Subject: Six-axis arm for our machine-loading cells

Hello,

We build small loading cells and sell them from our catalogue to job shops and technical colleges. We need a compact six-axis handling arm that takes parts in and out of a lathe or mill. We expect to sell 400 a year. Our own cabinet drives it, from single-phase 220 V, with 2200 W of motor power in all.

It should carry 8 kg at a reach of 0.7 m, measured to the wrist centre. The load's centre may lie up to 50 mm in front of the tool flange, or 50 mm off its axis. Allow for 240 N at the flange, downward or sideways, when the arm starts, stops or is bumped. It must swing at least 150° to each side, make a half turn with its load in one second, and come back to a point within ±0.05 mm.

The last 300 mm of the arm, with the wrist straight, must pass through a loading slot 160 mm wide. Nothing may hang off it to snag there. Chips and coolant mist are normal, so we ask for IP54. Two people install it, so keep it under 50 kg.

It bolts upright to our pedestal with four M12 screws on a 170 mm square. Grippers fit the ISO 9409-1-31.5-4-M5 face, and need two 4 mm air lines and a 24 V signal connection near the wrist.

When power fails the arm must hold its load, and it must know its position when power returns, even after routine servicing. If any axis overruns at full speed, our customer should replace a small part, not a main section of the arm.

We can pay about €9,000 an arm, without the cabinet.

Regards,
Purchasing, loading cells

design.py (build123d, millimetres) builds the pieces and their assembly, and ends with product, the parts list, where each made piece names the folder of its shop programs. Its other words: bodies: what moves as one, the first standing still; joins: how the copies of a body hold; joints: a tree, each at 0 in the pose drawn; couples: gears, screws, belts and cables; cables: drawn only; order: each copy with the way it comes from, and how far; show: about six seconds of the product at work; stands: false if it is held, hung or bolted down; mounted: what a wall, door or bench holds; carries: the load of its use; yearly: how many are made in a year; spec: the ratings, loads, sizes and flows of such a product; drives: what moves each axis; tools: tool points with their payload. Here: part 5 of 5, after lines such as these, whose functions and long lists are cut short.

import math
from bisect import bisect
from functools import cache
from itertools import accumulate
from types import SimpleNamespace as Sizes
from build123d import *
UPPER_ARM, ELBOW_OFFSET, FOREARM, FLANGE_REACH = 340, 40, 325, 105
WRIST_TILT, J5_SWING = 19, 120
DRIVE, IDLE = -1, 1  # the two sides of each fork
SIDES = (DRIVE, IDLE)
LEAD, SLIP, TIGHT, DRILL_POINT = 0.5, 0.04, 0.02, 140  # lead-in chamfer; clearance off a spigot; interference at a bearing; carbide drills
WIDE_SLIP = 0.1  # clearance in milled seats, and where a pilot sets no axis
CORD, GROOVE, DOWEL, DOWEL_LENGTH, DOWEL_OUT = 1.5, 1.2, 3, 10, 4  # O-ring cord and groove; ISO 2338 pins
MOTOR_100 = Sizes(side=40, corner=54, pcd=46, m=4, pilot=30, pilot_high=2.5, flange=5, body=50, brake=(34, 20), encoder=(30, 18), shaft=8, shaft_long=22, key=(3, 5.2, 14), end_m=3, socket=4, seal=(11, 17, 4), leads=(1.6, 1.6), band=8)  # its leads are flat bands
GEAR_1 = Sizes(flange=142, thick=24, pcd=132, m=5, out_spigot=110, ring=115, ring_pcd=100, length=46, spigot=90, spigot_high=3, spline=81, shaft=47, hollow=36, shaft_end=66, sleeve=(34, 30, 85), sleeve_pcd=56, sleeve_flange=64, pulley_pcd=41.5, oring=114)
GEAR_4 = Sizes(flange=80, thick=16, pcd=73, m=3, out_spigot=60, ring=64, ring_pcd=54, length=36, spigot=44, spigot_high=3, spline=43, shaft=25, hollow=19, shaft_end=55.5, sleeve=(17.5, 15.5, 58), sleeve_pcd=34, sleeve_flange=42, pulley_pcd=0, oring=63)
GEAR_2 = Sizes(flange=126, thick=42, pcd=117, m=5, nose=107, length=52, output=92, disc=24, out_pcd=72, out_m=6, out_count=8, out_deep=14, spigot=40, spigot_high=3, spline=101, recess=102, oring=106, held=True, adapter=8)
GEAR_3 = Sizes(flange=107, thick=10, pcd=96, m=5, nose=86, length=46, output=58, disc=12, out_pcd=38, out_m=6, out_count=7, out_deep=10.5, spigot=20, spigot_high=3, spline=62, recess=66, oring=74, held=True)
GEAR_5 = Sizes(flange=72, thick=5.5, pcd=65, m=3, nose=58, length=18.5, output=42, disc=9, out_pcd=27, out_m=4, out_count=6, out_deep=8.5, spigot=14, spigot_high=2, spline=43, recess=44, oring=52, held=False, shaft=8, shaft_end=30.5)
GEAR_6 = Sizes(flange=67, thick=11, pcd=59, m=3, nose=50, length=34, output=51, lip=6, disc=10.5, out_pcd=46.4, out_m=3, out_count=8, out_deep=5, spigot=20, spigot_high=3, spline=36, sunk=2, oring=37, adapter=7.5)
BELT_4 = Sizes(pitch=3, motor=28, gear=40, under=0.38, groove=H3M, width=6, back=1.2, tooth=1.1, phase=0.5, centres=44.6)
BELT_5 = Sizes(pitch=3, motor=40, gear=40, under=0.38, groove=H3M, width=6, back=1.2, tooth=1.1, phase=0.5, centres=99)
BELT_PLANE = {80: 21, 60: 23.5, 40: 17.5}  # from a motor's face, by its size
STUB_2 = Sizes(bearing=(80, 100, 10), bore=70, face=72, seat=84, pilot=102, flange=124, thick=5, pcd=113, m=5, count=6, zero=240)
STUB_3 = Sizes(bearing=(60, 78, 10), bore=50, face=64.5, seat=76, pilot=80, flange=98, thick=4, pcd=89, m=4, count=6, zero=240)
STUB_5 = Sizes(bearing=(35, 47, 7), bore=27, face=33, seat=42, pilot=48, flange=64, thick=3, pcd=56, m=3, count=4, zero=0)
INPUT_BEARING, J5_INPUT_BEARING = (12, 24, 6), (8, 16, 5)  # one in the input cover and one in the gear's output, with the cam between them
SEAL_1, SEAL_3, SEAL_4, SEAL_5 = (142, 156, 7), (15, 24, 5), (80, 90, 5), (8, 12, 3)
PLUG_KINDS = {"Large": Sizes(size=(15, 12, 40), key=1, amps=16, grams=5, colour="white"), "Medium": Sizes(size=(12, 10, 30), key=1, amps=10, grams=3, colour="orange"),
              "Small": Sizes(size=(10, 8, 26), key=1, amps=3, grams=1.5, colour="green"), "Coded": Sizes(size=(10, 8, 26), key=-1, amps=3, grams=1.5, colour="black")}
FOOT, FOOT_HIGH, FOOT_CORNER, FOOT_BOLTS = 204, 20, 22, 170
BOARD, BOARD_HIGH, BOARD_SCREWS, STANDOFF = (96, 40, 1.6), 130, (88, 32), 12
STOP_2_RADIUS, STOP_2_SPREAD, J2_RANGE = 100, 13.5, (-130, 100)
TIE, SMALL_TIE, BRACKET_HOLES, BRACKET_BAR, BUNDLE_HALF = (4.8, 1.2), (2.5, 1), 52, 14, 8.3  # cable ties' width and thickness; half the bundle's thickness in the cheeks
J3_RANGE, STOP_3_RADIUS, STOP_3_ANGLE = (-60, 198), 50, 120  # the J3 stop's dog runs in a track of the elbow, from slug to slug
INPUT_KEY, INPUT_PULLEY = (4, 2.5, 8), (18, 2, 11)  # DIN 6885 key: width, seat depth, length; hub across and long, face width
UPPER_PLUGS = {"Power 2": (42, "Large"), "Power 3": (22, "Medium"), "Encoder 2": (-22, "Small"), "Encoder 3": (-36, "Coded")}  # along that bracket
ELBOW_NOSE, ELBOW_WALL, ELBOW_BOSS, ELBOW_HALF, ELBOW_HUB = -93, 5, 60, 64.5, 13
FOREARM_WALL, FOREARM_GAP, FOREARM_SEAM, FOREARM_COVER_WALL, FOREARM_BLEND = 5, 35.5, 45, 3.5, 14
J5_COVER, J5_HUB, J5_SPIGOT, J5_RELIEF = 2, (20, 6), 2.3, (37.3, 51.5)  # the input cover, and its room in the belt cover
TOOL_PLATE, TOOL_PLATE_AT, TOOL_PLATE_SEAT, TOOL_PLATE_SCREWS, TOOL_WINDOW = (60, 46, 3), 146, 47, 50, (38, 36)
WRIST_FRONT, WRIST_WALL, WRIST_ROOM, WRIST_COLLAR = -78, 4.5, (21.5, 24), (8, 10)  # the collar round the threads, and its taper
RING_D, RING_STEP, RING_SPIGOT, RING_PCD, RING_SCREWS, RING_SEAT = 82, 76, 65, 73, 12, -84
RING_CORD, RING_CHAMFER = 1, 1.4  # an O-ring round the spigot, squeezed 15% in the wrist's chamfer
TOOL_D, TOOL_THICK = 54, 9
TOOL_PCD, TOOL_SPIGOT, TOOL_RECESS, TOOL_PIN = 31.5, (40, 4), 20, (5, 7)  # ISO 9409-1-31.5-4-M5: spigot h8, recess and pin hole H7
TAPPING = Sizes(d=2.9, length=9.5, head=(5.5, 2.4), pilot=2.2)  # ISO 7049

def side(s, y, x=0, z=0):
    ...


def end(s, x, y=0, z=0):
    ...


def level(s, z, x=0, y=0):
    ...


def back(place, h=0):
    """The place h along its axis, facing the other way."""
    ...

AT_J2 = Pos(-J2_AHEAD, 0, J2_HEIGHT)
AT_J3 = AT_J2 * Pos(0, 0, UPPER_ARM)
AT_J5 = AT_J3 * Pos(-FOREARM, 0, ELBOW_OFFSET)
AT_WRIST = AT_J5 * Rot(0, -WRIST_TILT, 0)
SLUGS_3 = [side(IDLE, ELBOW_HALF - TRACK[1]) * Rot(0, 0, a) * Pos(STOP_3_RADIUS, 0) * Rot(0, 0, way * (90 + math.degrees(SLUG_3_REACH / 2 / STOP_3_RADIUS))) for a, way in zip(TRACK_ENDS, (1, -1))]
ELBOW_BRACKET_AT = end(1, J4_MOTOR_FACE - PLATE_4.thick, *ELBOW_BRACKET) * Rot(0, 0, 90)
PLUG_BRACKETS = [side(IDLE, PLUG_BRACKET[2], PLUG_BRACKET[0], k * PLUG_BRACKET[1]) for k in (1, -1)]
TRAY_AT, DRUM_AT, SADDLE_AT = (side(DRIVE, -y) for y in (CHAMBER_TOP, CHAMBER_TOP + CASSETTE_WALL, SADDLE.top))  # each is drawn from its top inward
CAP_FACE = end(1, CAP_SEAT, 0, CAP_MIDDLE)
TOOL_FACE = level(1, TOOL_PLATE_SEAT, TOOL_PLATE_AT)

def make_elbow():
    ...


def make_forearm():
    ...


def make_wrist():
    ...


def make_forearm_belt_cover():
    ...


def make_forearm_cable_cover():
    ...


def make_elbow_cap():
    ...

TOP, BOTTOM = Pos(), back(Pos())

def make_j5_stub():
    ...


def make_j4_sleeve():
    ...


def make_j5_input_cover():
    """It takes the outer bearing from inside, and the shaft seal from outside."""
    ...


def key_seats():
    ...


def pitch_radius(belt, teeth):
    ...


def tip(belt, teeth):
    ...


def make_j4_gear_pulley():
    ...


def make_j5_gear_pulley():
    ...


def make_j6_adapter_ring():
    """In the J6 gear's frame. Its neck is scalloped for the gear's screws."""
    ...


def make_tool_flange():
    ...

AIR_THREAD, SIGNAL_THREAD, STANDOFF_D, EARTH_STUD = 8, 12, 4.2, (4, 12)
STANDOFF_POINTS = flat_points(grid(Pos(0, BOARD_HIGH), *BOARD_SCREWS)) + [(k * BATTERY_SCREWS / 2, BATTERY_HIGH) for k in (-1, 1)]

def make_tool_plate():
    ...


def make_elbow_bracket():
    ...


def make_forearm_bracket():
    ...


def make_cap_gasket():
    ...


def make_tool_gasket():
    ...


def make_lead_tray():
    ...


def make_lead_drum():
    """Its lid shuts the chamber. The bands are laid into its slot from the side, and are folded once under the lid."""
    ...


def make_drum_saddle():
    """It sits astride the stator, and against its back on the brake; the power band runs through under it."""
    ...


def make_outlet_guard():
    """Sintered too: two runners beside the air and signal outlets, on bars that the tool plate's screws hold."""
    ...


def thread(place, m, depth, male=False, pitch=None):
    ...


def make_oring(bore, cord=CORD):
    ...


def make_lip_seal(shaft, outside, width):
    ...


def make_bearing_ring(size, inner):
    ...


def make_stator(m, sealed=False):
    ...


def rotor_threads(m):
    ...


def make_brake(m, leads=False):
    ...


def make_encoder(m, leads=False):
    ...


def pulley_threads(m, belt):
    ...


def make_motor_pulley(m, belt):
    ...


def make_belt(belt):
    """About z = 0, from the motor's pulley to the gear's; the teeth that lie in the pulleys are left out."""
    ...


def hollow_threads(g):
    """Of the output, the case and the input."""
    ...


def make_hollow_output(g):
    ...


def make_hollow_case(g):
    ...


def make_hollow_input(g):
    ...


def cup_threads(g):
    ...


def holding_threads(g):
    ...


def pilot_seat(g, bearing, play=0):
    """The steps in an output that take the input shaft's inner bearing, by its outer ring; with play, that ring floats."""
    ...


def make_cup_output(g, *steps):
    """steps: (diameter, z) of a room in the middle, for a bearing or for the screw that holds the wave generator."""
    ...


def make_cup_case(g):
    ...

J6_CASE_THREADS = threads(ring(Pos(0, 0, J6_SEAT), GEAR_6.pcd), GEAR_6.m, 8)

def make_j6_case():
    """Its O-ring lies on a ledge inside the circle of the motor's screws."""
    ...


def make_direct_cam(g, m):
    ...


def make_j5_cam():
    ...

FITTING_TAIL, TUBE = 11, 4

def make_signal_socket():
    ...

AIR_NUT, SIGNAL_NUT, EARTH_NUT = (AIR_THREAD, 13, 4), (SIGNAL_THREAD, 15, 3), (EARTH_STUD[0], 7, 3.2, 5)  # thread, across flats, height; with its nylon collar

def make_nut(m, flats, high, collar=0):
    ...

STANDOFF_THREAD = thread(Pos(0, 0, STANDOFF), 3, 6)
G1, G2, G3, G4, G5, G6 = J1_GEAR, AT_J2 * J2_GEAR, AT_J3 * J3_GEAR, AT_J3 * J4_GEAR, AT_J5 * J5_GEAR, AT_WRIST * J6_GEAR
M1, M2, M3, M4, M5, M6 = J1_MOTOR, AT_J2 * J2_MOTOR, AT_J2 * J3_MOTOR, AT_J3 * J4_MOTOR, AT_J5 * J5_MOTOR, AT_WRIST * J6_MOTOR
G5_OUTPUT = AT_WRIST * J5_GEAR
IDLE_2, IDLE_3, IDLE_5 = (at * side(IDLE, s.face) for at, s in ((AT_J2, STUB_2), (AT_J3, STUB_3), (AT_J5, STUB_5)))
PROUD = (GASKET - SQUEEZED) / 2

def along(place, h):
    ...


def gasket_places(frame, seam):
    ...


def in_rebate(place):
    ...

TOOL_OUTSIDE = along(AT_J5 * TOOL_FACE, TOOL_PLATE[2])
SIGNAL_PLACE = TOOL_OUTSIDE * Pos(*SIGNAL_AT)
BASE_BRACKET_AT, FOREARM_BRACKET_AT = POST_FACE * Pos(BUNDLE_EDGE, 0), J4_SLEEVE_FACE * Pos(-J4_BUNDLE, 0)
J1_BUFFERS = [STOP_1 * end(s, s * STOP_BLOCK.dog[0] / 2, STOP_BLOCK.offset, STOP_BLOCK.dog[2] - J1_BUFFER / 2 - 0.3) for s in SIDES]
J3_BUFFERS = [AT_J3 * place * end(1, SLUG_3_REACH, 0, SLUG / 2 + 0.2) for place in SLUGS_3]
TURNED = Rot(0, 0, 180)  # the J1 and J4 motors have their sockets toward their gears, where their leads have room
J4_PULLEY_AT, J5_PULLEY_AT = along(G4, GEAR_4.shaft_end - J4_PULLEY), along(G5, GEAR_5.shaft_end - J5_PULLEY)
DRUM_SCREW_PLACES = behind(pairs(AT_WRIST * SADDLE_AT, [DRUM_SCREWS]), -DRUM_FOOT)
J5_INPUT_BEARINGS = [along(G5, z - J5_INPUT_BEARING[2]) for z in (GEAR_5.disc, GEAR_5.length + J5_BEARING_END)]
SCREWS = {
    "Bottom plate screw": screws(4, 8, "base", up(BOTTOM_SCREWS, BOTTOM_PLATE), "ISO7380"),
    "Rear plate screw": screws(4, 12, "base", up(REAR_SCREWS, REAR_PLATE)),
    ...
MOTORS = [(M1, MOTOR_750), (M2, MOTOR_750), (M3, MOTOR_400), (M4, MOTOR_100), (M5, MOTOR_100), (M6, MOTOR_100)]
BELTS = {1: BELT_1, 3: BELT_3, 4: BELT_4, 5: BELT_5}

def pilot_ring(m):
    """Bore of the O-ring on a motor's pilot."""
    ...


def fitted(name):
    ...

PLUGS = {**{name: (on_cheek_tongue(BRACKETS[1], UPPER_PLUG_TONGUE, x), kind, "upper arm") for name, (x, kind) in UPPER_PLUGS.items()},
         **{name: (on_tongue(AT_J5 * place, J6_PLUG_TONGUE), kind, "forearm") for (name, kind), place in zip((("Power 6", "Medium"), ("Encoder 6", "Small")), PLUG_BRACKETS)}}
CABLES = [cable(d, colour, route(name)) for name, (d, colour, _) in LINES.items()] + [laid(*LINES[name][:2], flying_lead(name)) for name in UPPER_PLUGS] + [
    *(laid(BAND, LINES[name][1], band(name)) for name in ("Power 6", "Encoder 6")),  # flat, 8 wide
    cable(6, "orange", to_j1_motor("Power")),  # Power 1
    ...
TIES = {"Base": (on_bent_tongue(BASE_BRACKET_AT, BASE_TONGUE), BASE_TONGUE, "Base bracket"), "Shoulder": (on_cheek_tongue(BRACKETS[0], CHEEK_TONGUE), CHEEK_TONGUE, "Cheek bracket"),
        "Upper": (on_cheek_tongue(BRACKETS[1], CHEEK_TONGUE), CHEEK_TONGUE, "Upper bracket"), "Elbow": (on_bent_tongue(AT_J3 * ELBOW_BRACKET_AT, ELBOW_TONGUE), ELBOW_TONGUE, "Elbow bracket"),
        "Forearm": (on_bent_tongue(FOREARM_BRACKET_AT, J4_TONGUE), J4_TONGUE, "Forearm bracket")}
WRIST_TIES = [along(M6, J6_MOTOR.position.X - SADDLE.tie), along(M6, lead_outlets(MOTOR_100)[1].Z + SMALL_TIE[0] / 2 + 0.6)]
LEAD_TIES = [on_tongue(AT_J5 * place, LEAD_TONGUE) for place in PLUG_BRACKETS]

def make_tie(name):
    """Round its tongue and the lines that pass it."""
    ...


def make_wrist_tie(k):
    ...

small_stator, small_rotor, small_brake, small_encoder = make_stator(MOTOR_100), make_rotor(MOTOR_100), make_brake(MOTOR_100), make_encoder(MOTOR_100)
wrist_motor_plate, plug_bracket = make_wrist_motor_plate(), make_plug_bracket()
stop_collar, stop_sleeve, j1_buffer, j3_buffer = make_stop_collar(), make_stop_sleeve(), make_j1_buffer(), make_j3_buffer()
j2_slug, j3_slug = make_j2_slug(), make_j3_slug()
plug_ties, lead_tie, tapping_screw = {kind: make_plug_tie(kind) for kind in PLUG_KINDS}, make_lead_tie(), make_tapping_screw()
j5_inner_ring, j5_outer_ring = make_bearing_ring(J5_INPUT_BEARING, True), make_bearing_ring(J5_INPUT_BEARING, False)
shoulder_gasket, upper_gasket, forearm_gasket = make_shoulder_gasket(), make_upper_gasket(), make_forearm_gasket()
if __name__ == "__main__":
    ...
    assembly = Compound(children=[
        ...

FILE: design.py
        back(IDLE_3) * make_bearing_ring(STUB_3.bearing, True),  # J3 bearing inner ring-1
        back(IDLE_3) * make_bearing_ring(STUB_3.bearing, False),  # J3 bearing outer ring-1

        AT_J3 * make_elbow(),  # Elbow-1
        AT_J3 * make_elbow_cap(),  # Elbow cap-1
        along(AT_J3 * CAP_FACE, -PROUD) * make_cap_gasket(),  # Cap gasket-1

        *[place * j3_buffer for place in J3_BUFFERS],  # J3 buffer
        *[AT_J3 * place * j3_slug for place in SLUGS_3],  # J3 slug
        AT_J3 * ELBOW_BRACKET_AT * make_elbow_bracket(),  # Elbow bracket-1
        TIES["Elbow"][0] * make_tie("Elbow"),  # Elbow tie-1
        AT_J3 * end(1, ELBOW_NOSE, 0, ELBOW_OFFSET) * make_lip_seal(*SEAL_4),  # J4 lip seal-1
        G4 * make_hollow_case(GEAR_4),  # J4 gear case-1
        G4 * make_hollow_output(GEAR_4),  # J4 flexspline-1
        G4 * make_hollow_input(GEAR_4),  # J4 wave generator-1
        along(G4, GROOVE / 2) * make_oring(GEAR_4.oring),  # J4 O-ring-1
        along(G4, -GEAR_4.spigot_high) * make_j4_sleeve(),  # J4 sleeve-1
        J4_PULLEY_AT * make_j4_gear_pulley(),  # J4 gear pulley-1
        *[place * wrist_motor_plate for place in (M4, M5)],  # Wrist motor plate
        M4 * small_stator,  # J4 stator-1
        M4 * small_rotor,  # J4 rotor-1
        M4 * TURNED * small_brake,  # J4 brake-1
        M4 * TURNED * small_encoder,  # J4 encoder-1
        M4 * make_motor_pulley(MOTOR_100, BELT_4),  # J4 motor pulley-1
        along(M4, BELT_PLANE[MOTOR_100.side]) * make_belt(BELT_4),  # J4 belt-1

        AT_J5 * make_forearm(),  # Forearm-1
        AT_J5 * make_forearm_belt_cover(),  # Forearm belt cover-1
        AT_J5 * make_forearm_cable_cover(),  # Forearm cable cover-1
        *[place * forearm_gasket for place in gasket_places(AT_J5, FOREARM_SEAM)],  # Forearm gasket
        AT_J5 * TOOL_FACE * make_tool_plate(),  # Tool plate-1
        TOOL_OUTSIDE * make_outlet_guard(),  # Outlet guard-1
        SIGNAL_PLACE * make_signal_socket(),  # Signal socket-1
        back(SIGNAL_PLACE, -TOOL_PLATE[2]) * make_nut(*SIGNAL_NUT),  # Signal socket nut-1
        in_rebate(AT_J5 * TOOL_FACE) * make_tool_gasket(),  # Tool gasket-1
        FOREARM_BRACKET_AT * make_forearm_bracket(),  # Forearm bracket-1
        TIES["Forearm"][0] * make_tie("Forearm"),  # Forearm tie-1
        *[AT_J5 * place * plug_bracket for place in PLUG_BRACKETS],  # Plug bracket
        *[place * lead_tie for place in LEAD_TIES],  # Lead tie
        AT_J5 * TRAY_AT * make_lead_tray(),  # Lead tray-1
        G5 * make_cup_case(GEAR_5),  # J5 gear case-1
        G5_OUTPUT * make_cup_output(GEAR_5, *pilot_seat(GEAR_5, J5_INPUT_BEARING)),  # J5 flexspline-1
        G5 * make_j5_cam(),  # J5 wave generator-1
        along(G5, GEAR_5.length - GROOVE / 2) * make_oring(GEAR_5.oring),  # J5 O-ring-1
        along(G5, GEAR_5.length) * make_j5_input_cover(),  # J5 input cover-1
        back(G5, GEAR_5.length + J5_HUB[1]) * make_lip_seal(*SEAL_5),  # J5 lip seal-1
        *[place * j5_inner_ring for place in J5_INPUT_BEARINGS],  # J5 input inner ring
        *[place * j5_outer_ring for place in J5_INPUT_BEARINGS],  # J5 input outer ring
        J5_PULLEY_AT * make_j5_gear_pulley(),  # J5 gear pulley-1
        M5 * small_stator,  # J5 stator-1
        M5 * small_rotor,  # J5 rotor-1
        M5 * small_brake,  # J5 brake-1
        M5 * small_encoder,  # J5 encoder-1
        M5 * make_motor_pulley(MOTOR_100, BELT_5),  # J5 motor pulley-1
        along(M5, BELT_PLANE[MOTOR_100.side]) * make_belt(BELT_5),  # J5 belt-1
        IDLE_5 * make_j5_stub(),  # J5 stub-1
        back(IDLE_5) * make_bearing_ring(STUB_5.bearing, True),  # J5 bearing inner ring-1
        back(IDLE_5) * make_bearing_ring(STUB_5.bearing, False),  # J5 bearing outer ring-1

        AT_WRIST * make_wrist(),  # Wrist-1
        G6 * make_j6_adapter_ring(),  # J6 adapter ring-1
        AT_WRIST * end(1, WRIST_FRONT + 0.4 * RING_CORD) * make_oring(RING_SPIGOT - WIDE_SLIP, RING_CORD),  # Wrist O-ring-1
        G6 * make_j6_case(),  # J6 gear case-1
        G6 * make_cup_output(GEAR_6),  # J6 flexspline-1
        G6 * make_direct_cam(GEAR_6, MOTOR_100),  # J6 wave generator-1
        along(G6, GEAR_6.length + 0.2 - GROOVE / 2) * make_oring(GEAR_6.oring),  # J6 O-ring-1
        M6 * make_stator(MOTOR_100, True),  # J6 stator-1
        along(M6, MOTOR_100.pilot_high - MOTOR_100.seal[2]) * make_lip_seal(*MOTOR_100.seal),  # J6 shaft seal-1
        along(M6, MOTOR_100.pilot_high + GROOVE / 2) * make_oring(pilot_ring(MOTOR_100)),  # J6 pilot O-ring-1
        M6 * small_rotor,  # J6 rotor-1
        M6 * make_brake(MOTOR_100, True),  # J6 brake-1
        M6 * make_encoder(MOTOR_100, True),  # J6 encoder-1
        WRIST_TIES[0] * make_wrist_tie(0),  # Wrist power tie-1
        WRIST_TIES[1] * make_wrist_tie(1),  # Wrist encoder tie-1
        AT_WRIST * SADDLE_AT * make_drum_saddle(),  # Drum saddle-1
        AT_WRIST * DRUM_AT * make_lead_drum(),  # Lead drum-1
        *[place * tapping_screw for place in DRUM_SCREW_PLACES],  # Drum screw
        G6 * make_tool_flange(),  # Tool flange-1

        *[screw for screw in fitted("Bottom plate screw")],  # Bottom plate screw
        *[screw for screw in fitted("Rear plate screw")],  # Rear plate screw
        *[screw for screw in fitted("Connector screw")],  # Connector screw
        *[screw for screw in fitted("Board screw")],  # Board screw
        *[screw for screw in fitted("Holder screw")],  # Holder screw
        *[screw for screw in fitted("Base earth screw")],  # Base earth screw
        *[screw for screw in fitted("Base bracket screw")],  # Base bracket screw
        *[screw for screw in fitted("Zero block screw")],  # Zero block screw
        *[screw for screw in fitted("Base blanking screw")],  # Base blanking screw
        *[screw for screw in fitted("J1 stop screw")],  # J1 stop screw
        *[screw for screw in fitted("J1 case screw")],  # J1 case screw
        *[screw for screw in fitted("J1 motor screw")],  # J1 motor screw
        *[screw for screw in fitted("J1 plate screw")],  # J1 plate screw
        *[screw for screw in fitted("J1 set screw")],  # J1 set screw
        *[screw for screw in fitted("J1 pulley screw")],  # J1 pulley screw
        *[screw for screw in fitted("J1 output screw")],  # J1 output screw
        *[screw for screw in fitted("J1 sleeve screw")],  # J1 sleeve screw
        *[screw for screw in fitted("Striker screw")],  # Striker screw
        *[screw for screw in fitted("Shoulder blanking screw")],  # Shoulder blanking screw
        *[screw for screw in fitted("J2 output screw")],  # J2 output screw
        *[screw for screw in fitted("J2 disc screw")],  # J2 disc screw
        *[screw for screw in fitted("J2 stub screw")],  # J2 stub screw
        *[screw for screw in fitted("J2 zero screw")],  # J2 zero screw
        *[screw for screw in fitted("Shoulder bracket screw")],  # Shoulder bracket screw
        *[screw for screw in fitted("Shoulder earth screw")],  # Shoulder earth screw
        *[screw for screw in fitted("Shoulder cover screw")],  # Shoulder cover screw
        *[screw for screw in fitted("Shoulder cover low screw")],  # Shoulder cover low screw
        *[screw for screw in fitted("Shoulder cover side screw")],  # Shoulder cover side screw
        *[screw for screw in fitted("J2 case screw")],  # J2 case screw
        *[screw for screw in fitted("J2 holding screw")],  # J2 holding screw
        *[screw for screw in fitted("J2 motor screw")],  # J2 motor screw
        *[screw for screw in fitted("J2 cam screw")],  # J2 cam screw
        *[screw for screw in fitted("J2 stop screw")],  # J2 stop screw
        *[screw for screw in fitted("J3 case screw")],  # J3 case screw
        *[screw for screw in fitted("J3 holding screw")],  # J3 holding screw
        *[screw for screw in fitted("J3 motor screw")],  # J3 motor screw
        *[screw for screw in fitted("J3 plate screw")],  # J3 plate screw
        *[screw for screw in fitted("J3 set screw")],  # J3 set screw
        *[screw for screw in fitted("J3 end screw")],  # J3 end screw
        *[screw for screw in fitted("J3 stub screw")],  # J3 stub screw
        *[screw for screw in fitted("J3 zero screw")],  # J3 zero screw
        *[screw for screw in fitted("J3 stop screw")],  # J3 stop screw
        *[screw for screw in fitted("Upper bracket screw")],  # Upper bracket screw
        *[screw for screw in fitted("Upper earth screw")],  # Upper earth screw
        *[screw for screw in fitted("Upper cover screw")],  # Upper cover screw
        *[screw for screw in fitted("J3 output screw")],  # J3 output screw
        *[screw for screw in fitted("J4 case screw")],  # J4 case screw
        *[screw for screw in fitted("J4 motor screw")],  # J4 motor screw
        *[screw for screw in fitted("J4 plate screw")],  # J4 plate screw
        *[screw for screw in fitted("J4 set screw")],  # J4 set screw
        *[screw for screw in fitted("J4 pulley screw")],  # J4 pulley screw
        *[screw for screw in fitted("Elbow blanking screw")],  # Elbow blanking screw
        *[screw for screw in fitted("Elbow bracket screw")],  # Elbow bracket screw
        *[screw for screw in fitted("Elbow earth screw")],  # Elbow earth screw
        *[screw for screw in fitted("Cap screw")],  # Cap screw
        *[screw for screw in fitted("J4 output screw")],  # J4 output screw
        *[screw for screw in fitted("J4 sleeve screw")],  # J4 sleeve screw
        *[screw for screw in fitted("Forearm bracket screw")],  # Forearm bracket screw
        *[screw for screw in fitted("J5 case screw")],  # J5 case screw
        *[screw for screw in fitted("J5 motor screw")],  # J5 motor screw
        *[screw for screw in fitted("J5 plate screw")],  # J5 plate screw
        *[screw for screw in fitted("J5 set screw")],  # J5 set screw
        *[screw for screw in fitted("J5 pulley screw")],  # J5 pulley screw
        *[screw for screw in fitted("J5 stub screw")],  # J5 stub screw
        *[screw for screw in fitted("J5 zero screw")],  # J5 zero screw
        *[screw for screw in fitted("Plug bracket screw")],  # Plug bracket screw
        *[screw for screw in fitted("Lead tray screw")],  # Lead tray screw
        *[screw for screw in fitted("Forearm earth screw")],  # Forearm earth screw
        *[screw for screw in fitted("Tool plate screw")],  # Tool plate screw
        *[screw for screw in fitted("Forearm cover screw")],  # Forearm cover screw
        *[screw for screw in fitted("Forearm cover rear screw")],  # Forearm cover rear screw
        *[screw for screw in fitted("J5 output screw")],  # J5 output screw
        *[screw for screw in fitted("J6 ring screw")],  # J6 ring screw
        *[screw for screw in fitted("J6 case screw")],  # J6 case screw
        *[screw for screw in fitted("J6 motor screw")],  # J6 motor screw
        *[screw for screw in fitted("J6 cam screw")],  # J6 cam screw
        *[screw for screw in fitted("Flange screw")],  # Flange screw
    ])


# ================================================================ The product
BLUE, BLACK_STEEL, ALUMINIUM = "#1f78f0 paint", "blackened steel", "anodised aluminium"
CAST, BAR, PLATE, C45 = "aluminium A356", "aluminium 6061-T6", "aluminium 5052-H32", "steel C45"
SOFT = "aluminium 1050-H14"  # it flows at 105 to 125 MPa
BRIGHT_SCREWS = ("cover", "blanking", "J2 stop")
MADE = [
    (CAST, BLUE, ["Base", "Shoulder", "Upper arm", "Elbow", "Forearm", "Wrist", "Elbow cap", "Shoulder drive cover", "Shoulder cable cover", "Upper belt cover", "Upper cable cover", "Forearm belt cover", "Forearm cable cover"]),
    (PLATE, BLUE, ["Rear plate", "Tool plate", "Bottom plate"]),
    (BAR, BLUE, ["J6 adapter ring"]),
    (BAR, ALUMINIUM, ["J2 adapter", "J3 input cover", "J5 input cover", "J4 sleeve", "J1 gear pulley", "J3 gear pulley", "J4 gear pulley", "J5 gear pulley", "Zero block"]),
    ("aluminium 7075-T6", ALUMINIUM, ["J2 drive disc"]),
    (C45, BLACK_STEEL, ["J2 stub", "J3 stub", "J5 stub", "J3 input shaft", "Tool flange"]),
    ("alloy steel 42CrMo4", "zinc steel", ["Stop collar", "Stop block", "Stop striker", "J3 stop block"]),  # tempered to about 30 HRC as sold
    (SOFT, BLUE, ["J2 slug"]),
    (SOFT, "aluminium", ["J3 slug"]),
    ("TPU", "black rubber", ["J1 buffer", "J3 buffer"]),  # 90 Shore A
    ("TPU", "#1f78f0 plastic", ["Stop sleeve"]),
    ("mild steel S235", "zinc steel", ["J1 motor plate", "J3 motor plate", "Wrist motor plate", "Base bracket", "Cheek bracket", "Upper bracket", "Elbow bracket", "Forearm bracket", "Plug bracket"]),
    ("acetal (POM)", "white plastic", ["J1 sleeve"]),
    ("PA12", "white plastic", ["Lead tray", "Lead drum", "Drum saddle"]),
    ("PA12", "black plastic", ["Outlet guard"]),
    ("rubber NBR", "black rubber", ["Shoulder gasket", "Upper gasket", "Forearm gasket", "Cap gasket"]),
    ("foam", "black rubber", ["Rear gasket", "Bottom gasket", "Tool gasket"]),  # closed-cell EPDM
    ("FR4", "green plastic", ["Encoder board"]),
]
# Each axis: the link that carries it, the one that it moves, a place on it, its direction, range, speed, rated and peak torque, gear and ratio, and the grams of case, flexspline and cam.
AXES = {
    1: Sizes(on="base", moves="shoulder", at=G1, axis=(0, 0, 1), range=(-170, 170), speed=300, rated=120, peak=300, gear="size 32, hollow shaft", ratio=80, grams=(1300, 1400, 600)),
    2: Sizes(on="shoulder", moves="upper arm", at=AT_J2, axis=(0, 1, 0), range=J2_RANGE, speed=250, rated=135, peak=330, gear="size 40, flat, open back", ratio=80, grams=(1850, 1250, 450)),
    3: Sizes(on="upper arm", moves="elbow", at=AT_J3, axis=(0, 1, 0), range=J3_RANGE, speed=330, rated=63, peak=135, gear="size 25, open back", ratio=80, grams=(1000, 300, 170)),
    4: Sizes(on="elbow", moves="forearm", at=G4, axis=(1, 0, 0), range=(-180, 180), speed=450, rated=16, peak=34, gear="size 17, hollow shaft", ratio=50, grams=(280, 290, 130)),
    5: Sizes(on="forearm", moves="wrist", at=AT_J5, axis=(0, 1, 0), range=(WRIST_TILT - J5_SWING, WRIST_TILT + J5_SWING), speed=360, rated=16, peak=37, gear="size 17, flat, open back", ratio=100, grams=(230, 110, 70)),
    6: Sizes(on="wrist", moves="flange", at=G6, axis=tuple(Plane(G6).z_dir), range=(-360, 360), speed=450, rated=7.8, peak=23, gear="size 14, open back", ratio=80, grams=(310, 140, 45)),
}
# By the motor's size: its rating, its brake's Nm, and the grams of stator, rotor, brake and encoder. Each gives three times its rated torque for a moment.
RATINGS = {80: ("750 W 220 V 2.39 Nm 3000 rpm", 3.2, (1400, 600, 550, 100)), 60: ("400 W 220 V 1.27 Nm 3000 rpm", 1.5, (850, 350, 330, 80)), 40: ("100 W 220 V 0.32 Nm 3000 rpm", 0.32, (270, 100, 130, 40))}
MOTOR_PARTS, GEAR_PARTS = ("stator", "rotor", "brake", "encoder"), ("gear case", "flexspline", "wave generator")
GEARS = {1: GEAR_1, 2: GEAR_2, 3: GEAR_3, 4: GEAR_4, 5: GEAR_5, 6: GEAR_6}
STUBS = {2: ("6816", STUB_2, 150), 3: ("6812", STUB_3, 100), 5: ("6807", STUB_5, 28)}


def bought(name, finish, material, grams, tapped_holes=(), **more):
    return {"bought": name, "finish": finish, "material": material, "grams": grams, **({"threads": list(tapped_holes)} if tapped_holes else {}), **more}


def drive_pieces(k):
    """The bought parts of one axis."""
    a, g, (_, m) = AXES[k], GEARS[k], MOTORS[k - 1]
    rating, brake, grams = RATINGS[m.side]
    output, case, cam = hollow_threads(g) if k in (1, 4) else (cup_threads(g), J6_CASE_THREADS if k == 6 else holding_threads(g), [])
    motor = f"AC servo motor {rating} (6000 at most), 24 V spring brake {brake} Nm, 23-bit absolute encoder" + ", shaft oil seal" * (k not in BELTS)
    motor += (", flat screened leads for constant flexing" if m.band else ", screened flying leads") * (f"Power {k}" in PLUGS)
    pieces = {f"J{k} {part}": bought(motor, finish, material, n, holes) for part, n, (finish, material, holes) in
              zip(MOTOR_PARTS, grams, (("black paint", "aluminium", []), ("steel", "steel", rotor_threads(m)), ("dark grey paint", "steel", []), ("#b02020 plastic", "PBT-GF30", [])))}
    pieces |= {f"J{k} {part}": bought(f"strain wave reducer {a.gear}, {a.ratio}:1, with crossed-roller bearing", BLACK_STEEL if k == 6 else "steel", "steel", n, holes) for part, n, holes in zip(GEAR_PARTS, a.grams, (case, output, cam))}
    pieces[f"J{k} O-ring"] = {"bought": f"ORING {g.oring}x{CORD}"}
    if k not in BELTS:
        pieces[f"J{k} shaft seal"] = bought("radial shaft seal {} x {} x {} FKM".format(*m.seal), "black rubber", "rubber FKM", round(m.seal[1] ** 2 / 180))
        pieces[f"J{k} pilot O-ring"] = {"bought": f"ORING {pilot_ring(m):g}x{CORD}"}
    if k in BELTS:
        b = BELTS[k]
        long = round(2 * b.centres + b.pitch * (b.motor + b.gear) / 2 + (pitch_radius(b, b.gear) - pitch_radius(b, b.motor)) ** 2 / b.centres)
        pieces[f"J{k} belt"] = bought(f"timing belt {long}-{b.pitch}M-{b.width}", "black rubber", "rubber CR", round(long * b.width * b.pitch / 1300))
        pieces[f"J{k} motor pulley"] = bought(f"flanged timing pulley {b.pitch}M, {b.motor} teeth, bore {m.shaft} keyed", "aluminium", "aluminium", round(0.0019 * tip(b, b.motor) ** 2 * (b.width + 3)), pulley_threads(m, b))
    if k in STUBS:
        number, s, n = STUBS[k]
        pieces |= {f"J{k} bearing {part} ring": bought("sealed ball bearing {}-2RS, {} x {} x {}".format(number, *s.bearing), "steel", "bearing steel 100Cr6", round(n * share)) for part, share in (("inner", 0.4), ("outer", 0.6))}
    return pieces


CONNECTOR = "heavy-duty connector size 16B, 72 poles 10 A 250 V, earth frame with screen bars, IP65, with top-entry hood and two EMC glands"
PIECES = {name: {"folder": name.lower().replace(" ", "_"), "material": material, "finish": finish} for material, finish, names in MADE for name in names}
PIECES |= {name: {"bought": f"{s.standard} M{s.m}x{s.length}", **({"finish": "zinc steel"} if any(word in name for word in BRIGHT_SCREWS) else {})} for name, s in SCREWS.items()}
PIECES |= {name: piece for k in AXES for name, piece in drive_pieces(k).items()}
PIECES |= {
    "J1 lip seal": bought("radial shaft seal {} x {} x {} NBR".format(*SEAL_1), "black rubber", "rubber NBR", 30),
    "J3 lip seal": bought("radial shaft seal {} x {} x {} NBR".format(*SEAL_3), "black rubber", "rubber NBR", 3),
    "J4 lip seal": bought("radial shaft seal {} x {} x {} NBR".format(*SEAL_4), "black rubber", "rubber NBR", 9),
    "J5 lip seal": bought("radial shaft seal {} x {} x {} FKM".format(*SEAL_5), "black rubber", "rubber FKM", 0.4),
    "Dowel": {"bought": f"ISO2338 {DOWEL}x{DOWEL_LENGTH}"},
    "Key": bought("parallel key DIN 6885 A 4 x 4 x 8", "steel", "steel", 1),
    **{f"{name} {part} ring": bought("sealed ball bearing {}-2RS, {} x {} x {}".format(number, *size), "steel", "bearing steel 100Cr6", grams * share)
       for name, number, size, grams in (("Input bearing", 6901, INPUT_BEARING, 10), ("J5 input", 688, J5_INPUT_BEARING, 4)) for part, share in (("inner", 0.4), ("outer", 0.6))},
    **{f"{kind} {half}": bought(f"latched in-line connector pair, 8 poles {p.amps} A 250 V, key {'A' if p.key > 0 else 'B'}", f"{p.colour} plastic", "PA6 V0", p.grams) for kind, p in PLUG_KINDS.items() for half in ("socket", "plug")},
    "Drum screw": {"bought": f"TAPPING {TAPPING.d}x{TAPPING.length}"},
    "Circlip": bought("circlip DIN 472 24 x 1.2", BLACK_STEEL, "spring steel", 1.4, flexible=True),
    "Wrist O-ring": {"bought": f"ORING {RING_SPIGOT}x{RING_CORD}"},
    "End washer": bought("washer ISO 7093 5", "zinc steel", "steel", 1.5),
    "Connector bulkhead": bought(CONNECTOR, "#8c8c8c paint", "aluminium", 190),
    "Connector hood": bought(CONNECTOR, "#bdbdbd paint", "aluminium", 260),
    "Connector lever": bought(CONNECTOR, "#e0e0e0 plastic", "PC", 12),
    "Standoff": bought(f"blind self-clinching standoff M3 x {STANDOFF}", "zinc steel", "steel", 1, [STANDOFF_THREAD]),
    "Earth stud": {"bought": "STUD M{}x{}".format(*EARTH_STUD)},
    "Earth nut": {"bought": f"ISO10511 M{EARTH_STUD[0]}"},
    "Air fitting nut": {"bought": f"ISO4035 M{AIR_THREAD}x1"},
    "Signal socket nut": bought("panel nut M12 x 1, 15 across flats", "nickel", "brass", 2, [thread(Pos(0, 0, SIGNAL_NUT[2]), SIGNAL_THREAD, SIGNAL_NUT[2], pitch=1)]),
    **{f"{name} tie": bought(f"cable tie {TIE[0]} x 200", "black plastic", "PA6", 1, flexible=True) for name in (*TIES, *(f"{kind} plug" for kind in PLUG_KINDS), "Lead")},
    **{f"Wrist {kind} tie": bought(f"heat-stabilised cable tie {SMALL_TIE[0]} x 160", "black plastic", "PA6", 0.4, flexible=True) for kind in ("power", "encoder")},
    "Cell holder": bought("AA cell holder with contacts and solder tags", "black plastic", "PA6", 6),
    "Backup cell": bought("lithium thionyl chloride cell ER14505 (AA), 3.6 V 2.4 Ah", "steel", "steel", 18),
    "Earth lug": bought("crimp ring terminal M4, 2.5 mm2", "tin", "copper", 1),
    "Air fitting": bought("push-in bulkhead union for 4 mm tube, M8 x 1, with face seal", "nickel", "brass", 7, [thread(TOP, AIR_THREAD, FITTING_TAIL, True, 1)]),
    "Signal socket": bought("M12 panel socket, 8 poles 2 A 30 V, with face seal and cap", "black plastic", "PA6-GF30", 9, [thread(TOP, SIGNAL_THREAD, FITTING_TAIL, True, 1)]),
}


def one(*names):
    """The copies of these pieces; a name with its number stands for itself."""
    return [copy for n in names for copy in ([n] if n not in PIECES else [f"{n}-{k + 1}" for k in range(len(SCREWS[n].places) if n in SCREWS else 1)])]


def motor(k):
    return [f"J{k} {part}" for part in MOTOR_PARTS]


def still(k):
    return [name for name in motor(k) if "rotor" not in name]


def gear(k):
    return [f"J{k} {part}" for part in GEAR_PARTS]


def bearing(k):
    return [f"J{k} bearing inner ring", f"J{k} bearing outer ring"]


def copies(name, *numbers):
    return [f"{name}-{k}" for k in numbers]


def plug_pair(name):
    """The socket, plug and tie on one flying lead."""
    kind = PLUGS[name][1]
    number = [line for line in PLUGS if PLUGS[line][1] == kind].index(name) + 1
    return [f"{kind} {part}-{number}" for part in ("socket", "plug", "plug tie")]


def plugs_on(body):
    return [copy for name, (*_, link) in PLUGS.items() if link == body for copy in plug_pair(name)]


BODIES = {
    "base": ["Base"],
    "shoulder": ["Shoulder", "Shoulder drive cover", "Shoulder cable cover", *copies("Shoulder gasket", 1, 2), "Cheek bracket", "Shoulder tie", "Earth lug-3", "J1 flexspline", "J1 O-ring", "J1 sleeve", *copies("Dowel", 1, 2),
                 "Stop striker", *copies("J2 slug", 1, 2), "J2 drive disc", "J2 flexspline", "J2 stub", "J2 bearing inner ring"],
    "upper arm": ["Upper arm", "Upper belt cover", "Upper cable cover", *copies("Upper gasket", 1, 2), "Upper bracket", "Upper tie", "Earth lug-4", *copies("Stop collar", 1, 2), *copies("Stop sleeve", 1, 2),
                  *plugs_on("upper arm"), *copies("Dowel", 7, 8),
                  "J2 gear case", "J2 O-ring", "J2 adapter", *still(2), "J2 shaft seal", "J2 pilot O-ring", "J2 bearing outer ring",
                  "J3 gear case", "J3 O-ring", "J3 input cover", "Input bearing outer ring-2", "Circlip", "J3 lip seal", "J3 motor plate", *still(3), "J3 belt", "J3 stub", "J3 bearing inner ring", "J3 stop block"],
    "elbow": ["Elbow", "Elbow cap", "Cap gasket", "J3 flexspline", "Dowel-3", "Input bearing outer ring-1", "J3 bearing outer ring", *copies("J3 slug", 1, 2), *copies("J3 buffer", 1, 2), "Elbow bracket", "Elbow tie", "Earth lug-5",
              "J4 lip seal", "J4 gear case", "Wrist motor plate-1", *still(4), "J4 belt"],
    "forearm": ["Forearm", "Forearm belt cover", "Forearm cable cover", *copies("Forearm gasket", 1, 2), "Tool plate", "Tool gasket", "Outlet guard", "Signal socket", "Signal socket nut",
                *copies("Air fitting", 3, 4), *copies("Air fitting nut", 3, 4), "Forearm bracket", "Forearm tie", "Earth lug-6", "J4 flexspline", "J4 O-ring", "J4 sleeve", "Dowel-4",
                *copies("Plug bracket", 1, 2), *plugs_on("forearm"), *copies("Lead tie", 1, 2), "Lead tray",
                "J5 gear case", "J5 O-ring", "J5 input cover", "J5 lip seal", "J5 input outer ring-2", "Wrist motor plate-2", *still(5), "J5 belt", "J5 stub", "J5 bearing inner ring"],
    "wrist": ["Wrist", "J5 flexspline", "Dowel-5", "J5 input outer ring-1", "J5 bearing outer ring", "J6 adapter ring", "Wrist O-ring", "J6 gear case", "J6 O-ring", *still(6), "J6 shaft seal", "J6 pilot O-ring",
              "Wrist power tie", "Wrist encoder tie", "Drum saddle", "Lead drum", *copies("Drum screw", 1, 2)],
    "flange": ["Tool flange", "J6 flexspline", "Dowel-6"],
    **{f"J{k} rotor": [f"J{k} rotor", f"J{k} motor pulley" if k in BELTS else f"J{k} wave generator"] for k in AXES},
    **{f"J{k} input": [f"J{k} wave generator", f"J{k} gear pulley"] for k in BELTS},
}
BODIES["J3 input"] += ["J3 input shaft", *copies("Key", 1, 2), *copies("Input bearing inner ring", 1, 2), "End washer"]
BODIES["J5 input"] += copies("J5 input inner ring", 1, 2)


def spot(place):
    return [round(v, 3) for v in place.position]


def way(place):
    return [round(v, 6) + 0 for v in Plane(place).z_dir]


def joints(k):
    """The axis, its motor's rotor and, behind a belt, its gear's input. The J2 drive rides in the link that it moves."""
    a, (at, _) = AXES[k], MOTORS[k - 1]
    hinge = lambda name, on, moves, place: {"name": name, "type": "hinge", "on": on, "moves": moves, "at": spot(place), "axis": list(a.axis)}
    carrier = a.moves if k == 2 else a.on
    return [hinge(f"J{k}", a.on, a.moves, a.at) | {"range": list(a.range)}, hinge(f"J{k} rotor", carrier, f"J{k} rotor", at)] + [hinge(f"J{k} input", carrier, f"J{k} input", a.at)] * (k in BELTS)


def couples(k):
    reducer = {"follows": f"J{k} input" if k in BELTS else f"J{k} rotor", "drive": f"J{k}", "ratio": AXES[k].ratio * (1 if k == 2 else -1), "between": one(f"J{k} wave generator", f"J{k} flexspline"), "unit": True}
    return [reducer] + [{"follows": f"J{k} rotor", "drive": f"J{k} input", "between": one(f"J{k} motor pulley", f"J{k} gear pulley"), "belt": f"J{k} belt-1"}] * (k in BELTS)


def put(names, place=None, travel=0):
    """A step: these come in against the axis of a place."""
    return {"put": one(*([names] if isinstance(names, str) else names)), **({"from": way(place), "travel": travel} if place else {})}


def driven(*names):
    """The steps that drive these screws, each along its own axis."""
    steps = []
    for name in names:
        s = SCREWS[name]
        for direction in dict.fromkeys(tuple(way(p)) for p in s.places):
            steps.append({"put": [f"{name}-{k + 1}" for k, p in enumerate(s.places) if tuple(way(p)) == direction], "from": list(direction), "travel": s.length + (16 if s.standard == "ISO4026" else 3)})
    return steps


def group(name, *steps):
    return {"group": name, "steps": [s for step in steps for s in (step if isinstance(step, list) else [step])]}


def belted_motor(k, plate):
    at, m = MOTORS[k - 1]
    return group(f"J{k} motor", put(motor(k)), put(plate, at, 40), driven(f"J{k} motor screw"), put(f"J{k} motor pulley", at, 30), driven(f"J{k} set screw"))


def belt_on(k):
    return {"put": one(f"J{k} belt"), "in_place": "wound"}  # it is slipped over its pulleys before the plate is slid back and screwed tight


def ties_on(*names):
    return [{"put": one(name), "in_place": "tied"} for name in names]


def rings(name, k):
    """The two of one input bearing."""
    return [f"{name} {part} ring-{k}" for part in ("inner", "outer")]


def hollow_gear(k, at, *more):
    return group(f"J{k} gear", put(gear(k)), put(f"Dowel-{k}", back(at), 12), put(f"J{k} O-ring", back(at), 10), put(f"J{k} sleeve", back(at), 95), driven(f"J{k} sleeve screw"), *more,
                 put(f"J{k} gear pulley", at, 30), driven(f"J{k} pulley screw"))


def direct_drive(k, at, adapter):
    return [put(motor(k)), put(f"J{k} shaft seal", back(at), 40), put(f"J{k} pilot O-ring", back(at), 40), put(adapter, back(at), 45), *driven(f"J{k} motor screw"), put(f"J{k} wave generator", back(at), 35), *driven(f"J{k} cam screw")]


def covers(link, names):
    return [step for s, number, name in zip(SIDES, (1, 2), names) for step in (put(f"{link} gasket-{number}", side(s, 0), 45), put(name, side(s, 0), 45))]


UP, DOWN, FRONT, REAR, NEAR, FAR = level(1, 0), level(-1, 0), end(-1, 0), end(1, 0), side(DRIVE, 0), side(IDLE, 0)
STANDOFFS = copies("Standoff", *range(1, len(STANDOFF_POINTS) + 1))
PLUG_PAIRS = dict(zip(PLUGS, ["Upper bracket"] * len(UPPER_PLUGS) + copies("Plug bracket", 1, 2)))  # and what each lies on
TIED = [*((f"{name} tie", bracket) for name, (*_, bracket) in TIES.items()), *((plug_pair(name)[2], held) for name, bracket in PLUG_PAIRS.items() for held in (plug_pair(name)[0], bracket)),
        *((f"Lead tie-{k}", f"Plug bracket-{k}") for k in (1, 2)), ("Wrist power tie", "J6 brake"), ("Wrist power tie", "Drum saddle"), ("Wrist encoder tie", "J6 encoder")]
ORDER = [
    put("Base"), put("J1 lip seal", UP, 15), put("Stop block", UP, 15), *(put(f"J1 buffer-{k + 1}", place, 5) for k, place in enumerate(J1_BUFFERS)), put("Zero block", FRONT, 15),
    *driven("J1 stop screw", "Zero block screw", "Base blanking screw"),
    hollow_gear(1, G1),
    group("shoulder", put("Shoulder"), put(copies("J2 slug", 1, 2), NEAR, 12), put("Stop striker", DOWN, 30), put("@J1 gear", DOWN, 40), driven("Striker screw", "J1 output screw", "Shoulder blanking screw")),
    put("@shoulder", UP, 100), *driven("J1 case screw"),
    belted_motor(1, "J1 motor plate"), put("@J1 motor", DOWN, 185), *driven("J1 plate screw"), belt_on(1),
    put(["Base bracket", "Earth lug-2"], DOWN, 150), *driven("Base bracket screw", "Base earth screw"),

    # At J2 and J3 the loose stub goes in first and carries the link; it is screwed tight once the gear has set the axis.
    group("upper arm", put("Upper arm"), put(bearing(2), FAR, 20), put(copies("Stop collar", 1, 2), FAR, 35), driven("J2 stop screw"), put(copies("Stop sleeve", 1, 2), FAR, 15), put("Dowel-7", NEAR, 30)),
    put("@upper arm", UP, 200), put("J2 stub", FAR, 40),
    group("J2 gear", put(gear(2)[:2]), put("Dowel-2", back(G2), 12), put("J2 O-ring", G2, 10)),
    group("J2 drive", direct_drive(2, G2, "J2 adapter"), put("@J2 gear", back(G2), 40), driven("J2 holding screw")),
    put("@J2 drive", NEAR, 180), *driven("J2 case screw"), put("J2 drive disc", NEAR, 45), *driven("J2 output screw", "J2 disc screw", "J2 stub screw", "J2 zero screw"),

    group("elbow", put("Elbow"), put(bearing(3), FAR, 20), put(copies("J3 slug", 1, 2), FAR, 12), put(copies("J3 buffer", 1, 2), FAR, 12), put("J4 lip seal", FRONT, 12), driven("Elbow blanking screw")),
    put("@elbow", UP, 160), put("J3 stub", FAR, 45), put("J3 stop block", FAR, 45), *driven("J3 stop screw"),
    group("J3 input shaft", put("J3 input shaft"), put(rings("Input bearing", 1), back(G3), 10), put("Key-1", G3 * key_seats()[0], 8), put("J3 wave generator", G3, 45)),
    group("J3 gear", put(gear(3)[:2]), put(copies("Dowel", 3, 8), back(G3), 12), put("J3 O-ring", G3, 10)),
    group("J3 drive", put("J3 input cover"), put(rings("Input bearing", 2), back(G3), 20), put("Circlip", back(G3), 12), put("J3 lip seal", back(G3), 10), put("@J3 input shaft", back(G3), 35),
          put("Key-2", G3 * key_seats()[1], INPUT_KEY[1] + LEAD), put("J3 gear pulley", G3, 20), put("End washer", G3, 12), driven("J3 end screw"), put("@J3 gear", back(G3), 45), driven("J3 holding screw")),
    put("@J3 drive", NEAR, 60), *driven("J3 case screw", "J3 output screw", "J3 stub screw", "J3 zero screw"),
    belted_motor(3, "J3 motor plate"), put("@J3 motor", NEAR, 140), *driven("J3 plate screw"), belt_on(3),

    group("wrist", put("Wrist"), put(bearing(5), FAR, 15)),
    group("J5 input", put("J5 wave generator"), put(rings("J5 input", 1), back(G5), 10), put(rings("J5 input", 2), G5, 15)),
    group("J5 gear", put(gear(5)[:2]), put("Dowel-5", back(G5), 12), put("@J5 input", G5, 20), put("J5 O-ring", G5, 15), put("J5 input cover", G5, 15),
          put("J5 lip seal", G5, 12), put("J5 gear pulley", G5, 15), driven("J5 pulley screw")),
    belted_motor(5, "Wrist motor plate-2"),
    group("J6 gear", put(gear(6)[:2]), put("Dowel-6", back(G6), 12), put("J6 O-ring", G6, 10)),

    group("J6 drive", direct_drive(6, G6, "J6 adapter ring"), put("@J6 gear", back(G6), 30), driven("J6 case screw"), put("Tool flange", back(G6), 15), driven("Flange screw"), put("Wrist O-ring", G6, 110),
          put("Drum saddle", FAR, 15), ties_on("Wrist power tie", "Wrist encoder tie")),
    hollow_gear(4, G4, put("Forearm bracket", back(G4), 10), driven("Forearm bracket screw")),
    group("tool plate", put("Tool plate"), put([*copies("Air fitting", 3, 4), "Signal socket"], UP, 15), *(put(nut, DOWN, 12) for nut in ("Signal socket nut", *copies("Air fitting nut", 3, 4)))),
    group("forearm", put("Forearm"), put("@wrist", FRONT, 100), put("@J5 gear", NEAR, 35), driven("J5 case screw", "J5 output screw"), put("J5 stub", FAR, 35), driven("J5 stub screw", "J5 zero screw"),
          put("@J5 motor", NEAR, 110), driven("J5 plate screw"), belt_on(5), put("@J6 drive", back(G6), 110), driven("J6 ring screw"), put("@J4 gear", REAR, 70), driven("J4 output screw"),
          put(copies("Plug bracket", 1, 2), FAR, 10), put("Earth lug-6", NEAR, 15), driven("Plug bracket screw", "Forearm earth screw"),
          put("Lead tray", FAR, 20), driven("Lead tray screw"), put("Lead drum", FAR, 45), put(copies("Drum screw", 1, 2), FAR, 45),  # the bands are wound on as the drum goes in
          put("Tool gasket", UP, 10), put("@tool plate", UP, 20), put("Outlet guard", UP, 20), driven("Tool plate screw")),
    put("@forearm", FRONT, 60), *driven("J4 case screw"), put(["Elbow bracket", "Earth lug-5"], REAR, 100), *driven("Elbow bracket screw", "Elbow earth screw"),
    belted_motor(4, "Wrist motor plate-1"), put("@J4 motor", REAR, 100), *driven("J4 plate screw"), belt_on(4),

    put(["Cheek bracket", "Upper bracket", *copies("Earth lug", 3, 4)], FAR, 25), *driven("Shoulder bracket screw", "Upper bracket screw", "Shoulder earth screw", "Upper earth screw"),
    *(put(plug_pair(name)[:2], FAR, 25) for name in PLUGS), *ties_on(*dict.fromkeys(tie for tie, _ in TIED if "Wrist" not in tie)),  # the harness is threaded, plugged and tied here
    group("rear plate", put("Rear plate"), put([*STANDOFFS, "Earth stud"], REAR, 15), put("Encoder board", FRONT, 10), put("Cell holder", FRONT, 10), put("Earth lug-1", FRONT, 10), put("Earth nut", FRONT, 10),
          driven("Board screw", "Holder screw"), put("Backup cell", FRONT, 20), put(copies("Air fitting", 1, 2), REAR, 15), put(copies("Air fitting nut", 1, 2), FRONT, 10),
          put(["Connector bulkhead", "Connector hood", *copies("Connector lever", 1, 2)], REAR, 15), driven("Connector screw")),
    put("Rear gasket", REAR, 10), put("@rear plate", REAR, 30), *driven("Rear plate screw"), put("Bottom gasket", DOWN, 10), put("Bottom plate", DOWN, 10), *driven("Bottom plate screw"),
    put("Cap gasket", REAR, 50), put("Elbow cap", REAR, 50), *driven("Cap screw"),
    *covers("Shoulder", ("Shoulder drive cover", "Shoulder cable cover")), *driven("Shoulder cover screw", "Shoulder cover low screw", "Shoulder cover side screw"),
    *covers("Upper", ("Upper belt cover", "Upper cable cover")), *driven("Upper cover screw"),
    *covers("Forearm", ("Forearm belt cover", "Forearm cable cover")), *driven("Forearm cover screw", "Forearm cover rear screw"),
]
# Seals, dowels (m6) and the clinch stud are drawn at their nominal size; their grip is that of the parts as sold
PRESSED = [("J1 lip seal", "Base"), ("J4 lip seal", "Elbow"), *((f"Dowel-{k}", f"J{k} flexspline") for k in AXES), *((name, "Rear plate") for name in (*STANDOFFS, "Earth stud")),
           *((f"J{k} bearing outer ring", link) for k, link in zip(STUBS, ("Upper arm", "Elbow", "Wrist"))),
           *((f"{name} inner ring-{k}", shaft) for name, shaft in (("Input bearing", "J3 input shaft"), ("J5 input", "J5 wave generator")) for k in (1, 2)),
           *((f"J{k} lip seal", f"J{k} input cover") for k in (3, 5)), *((f"J{k} shaft seal", f"J{k} stator") for k in (2, 6)), ("Dowel-7", "Upper arm"), ("Dowel-8", "J3 gear case")]
GLUED = [(f"{name}-{k}", seat.format(k)) for name, seat in (("J1 buffer", "Stop block"), ("J2 slug", "Shoulder"), ("Stop sleeve", "Stop collar-{}"), ("J3 slug", "Elbow"), ("J3 buffer", "J3 slug-{}")) for k in (1, 2)]

product = {
    "name": "Six-axis handling arm, 8 kg, 0.7 m",
    "yearly": 400,
    "pieces": PIECES,
    "bodies": {body: one(*names, *(name for name, s in SCREWS.items() if s.body == body)) for body, names in BODIES.items()},
    "joins": [[*one(a, b), how] for how, listed in (("press", PRESSED), ("glue", GLUED), ("tie", TIED), ("snap", [("Backup cell", "Cell holder")])) for a, b in listed],
    "joints": [joint for k in AXES for joint in joints(k)],
    "couples": [couple for k in AXES for couple in couples(k)],
    "drives": [{"joint": f"J{k}", "by": one(f"J{k} stator", f"J{k} rotor"), "rated": a.rated, "peak": a.peak, "speed": a.speed, "brake": True} for k, a in AXES.items()],
    "tools": [{"on": "Tool flange-1", "at": spot(along(G6, -TOOL_THICK)), "payload_kg": 8}],
    "cables": CABLES,
    "order": ORDER,
    "show": [
        {"move": {"J1": -70, "J2": -35, "J3": -5, "J5": -31}, "seconds": 1.2},
        {"move": {"J2": -52, "J3": 8, "J5": -27}, "seconds": 0.7},
        {"move": {"J1": 15, "J2": -5, "J3": 25, "J4": 90, "J5": 60, "J6": 180}, "seconds": 1.3},
        {"move": {"J1": 105, "J2": -45, "J3": 0, "J4": 0, "J5": -26, "J6": 360}, "seconds": 1.4},
        {"move": {"J1": 0, "J2": 0, "J3": 0, "J5": 0, "J6": 0}, "seconds": 1.5},
    ],
    "carries": [{"on": ["Tool flange-1"], "newtons": 80}],
    "stands": False,
    "mounted": ["Base-1"],
    "spec": {"grams": 42300, "volts": 220, "watts": 2200, "ip": 54,
             "loads": [{"on": "Tool flange-1", "newtons": 240, "way": way(toward)} for toward in (DOWN, NEAR)],  # the payload at 3 g
             "mates": [["Tool flange-1", f"PCD {TOOL_PCD}"], ["Base-1", f"holes {FOOT_BOLTS}"]]},
}
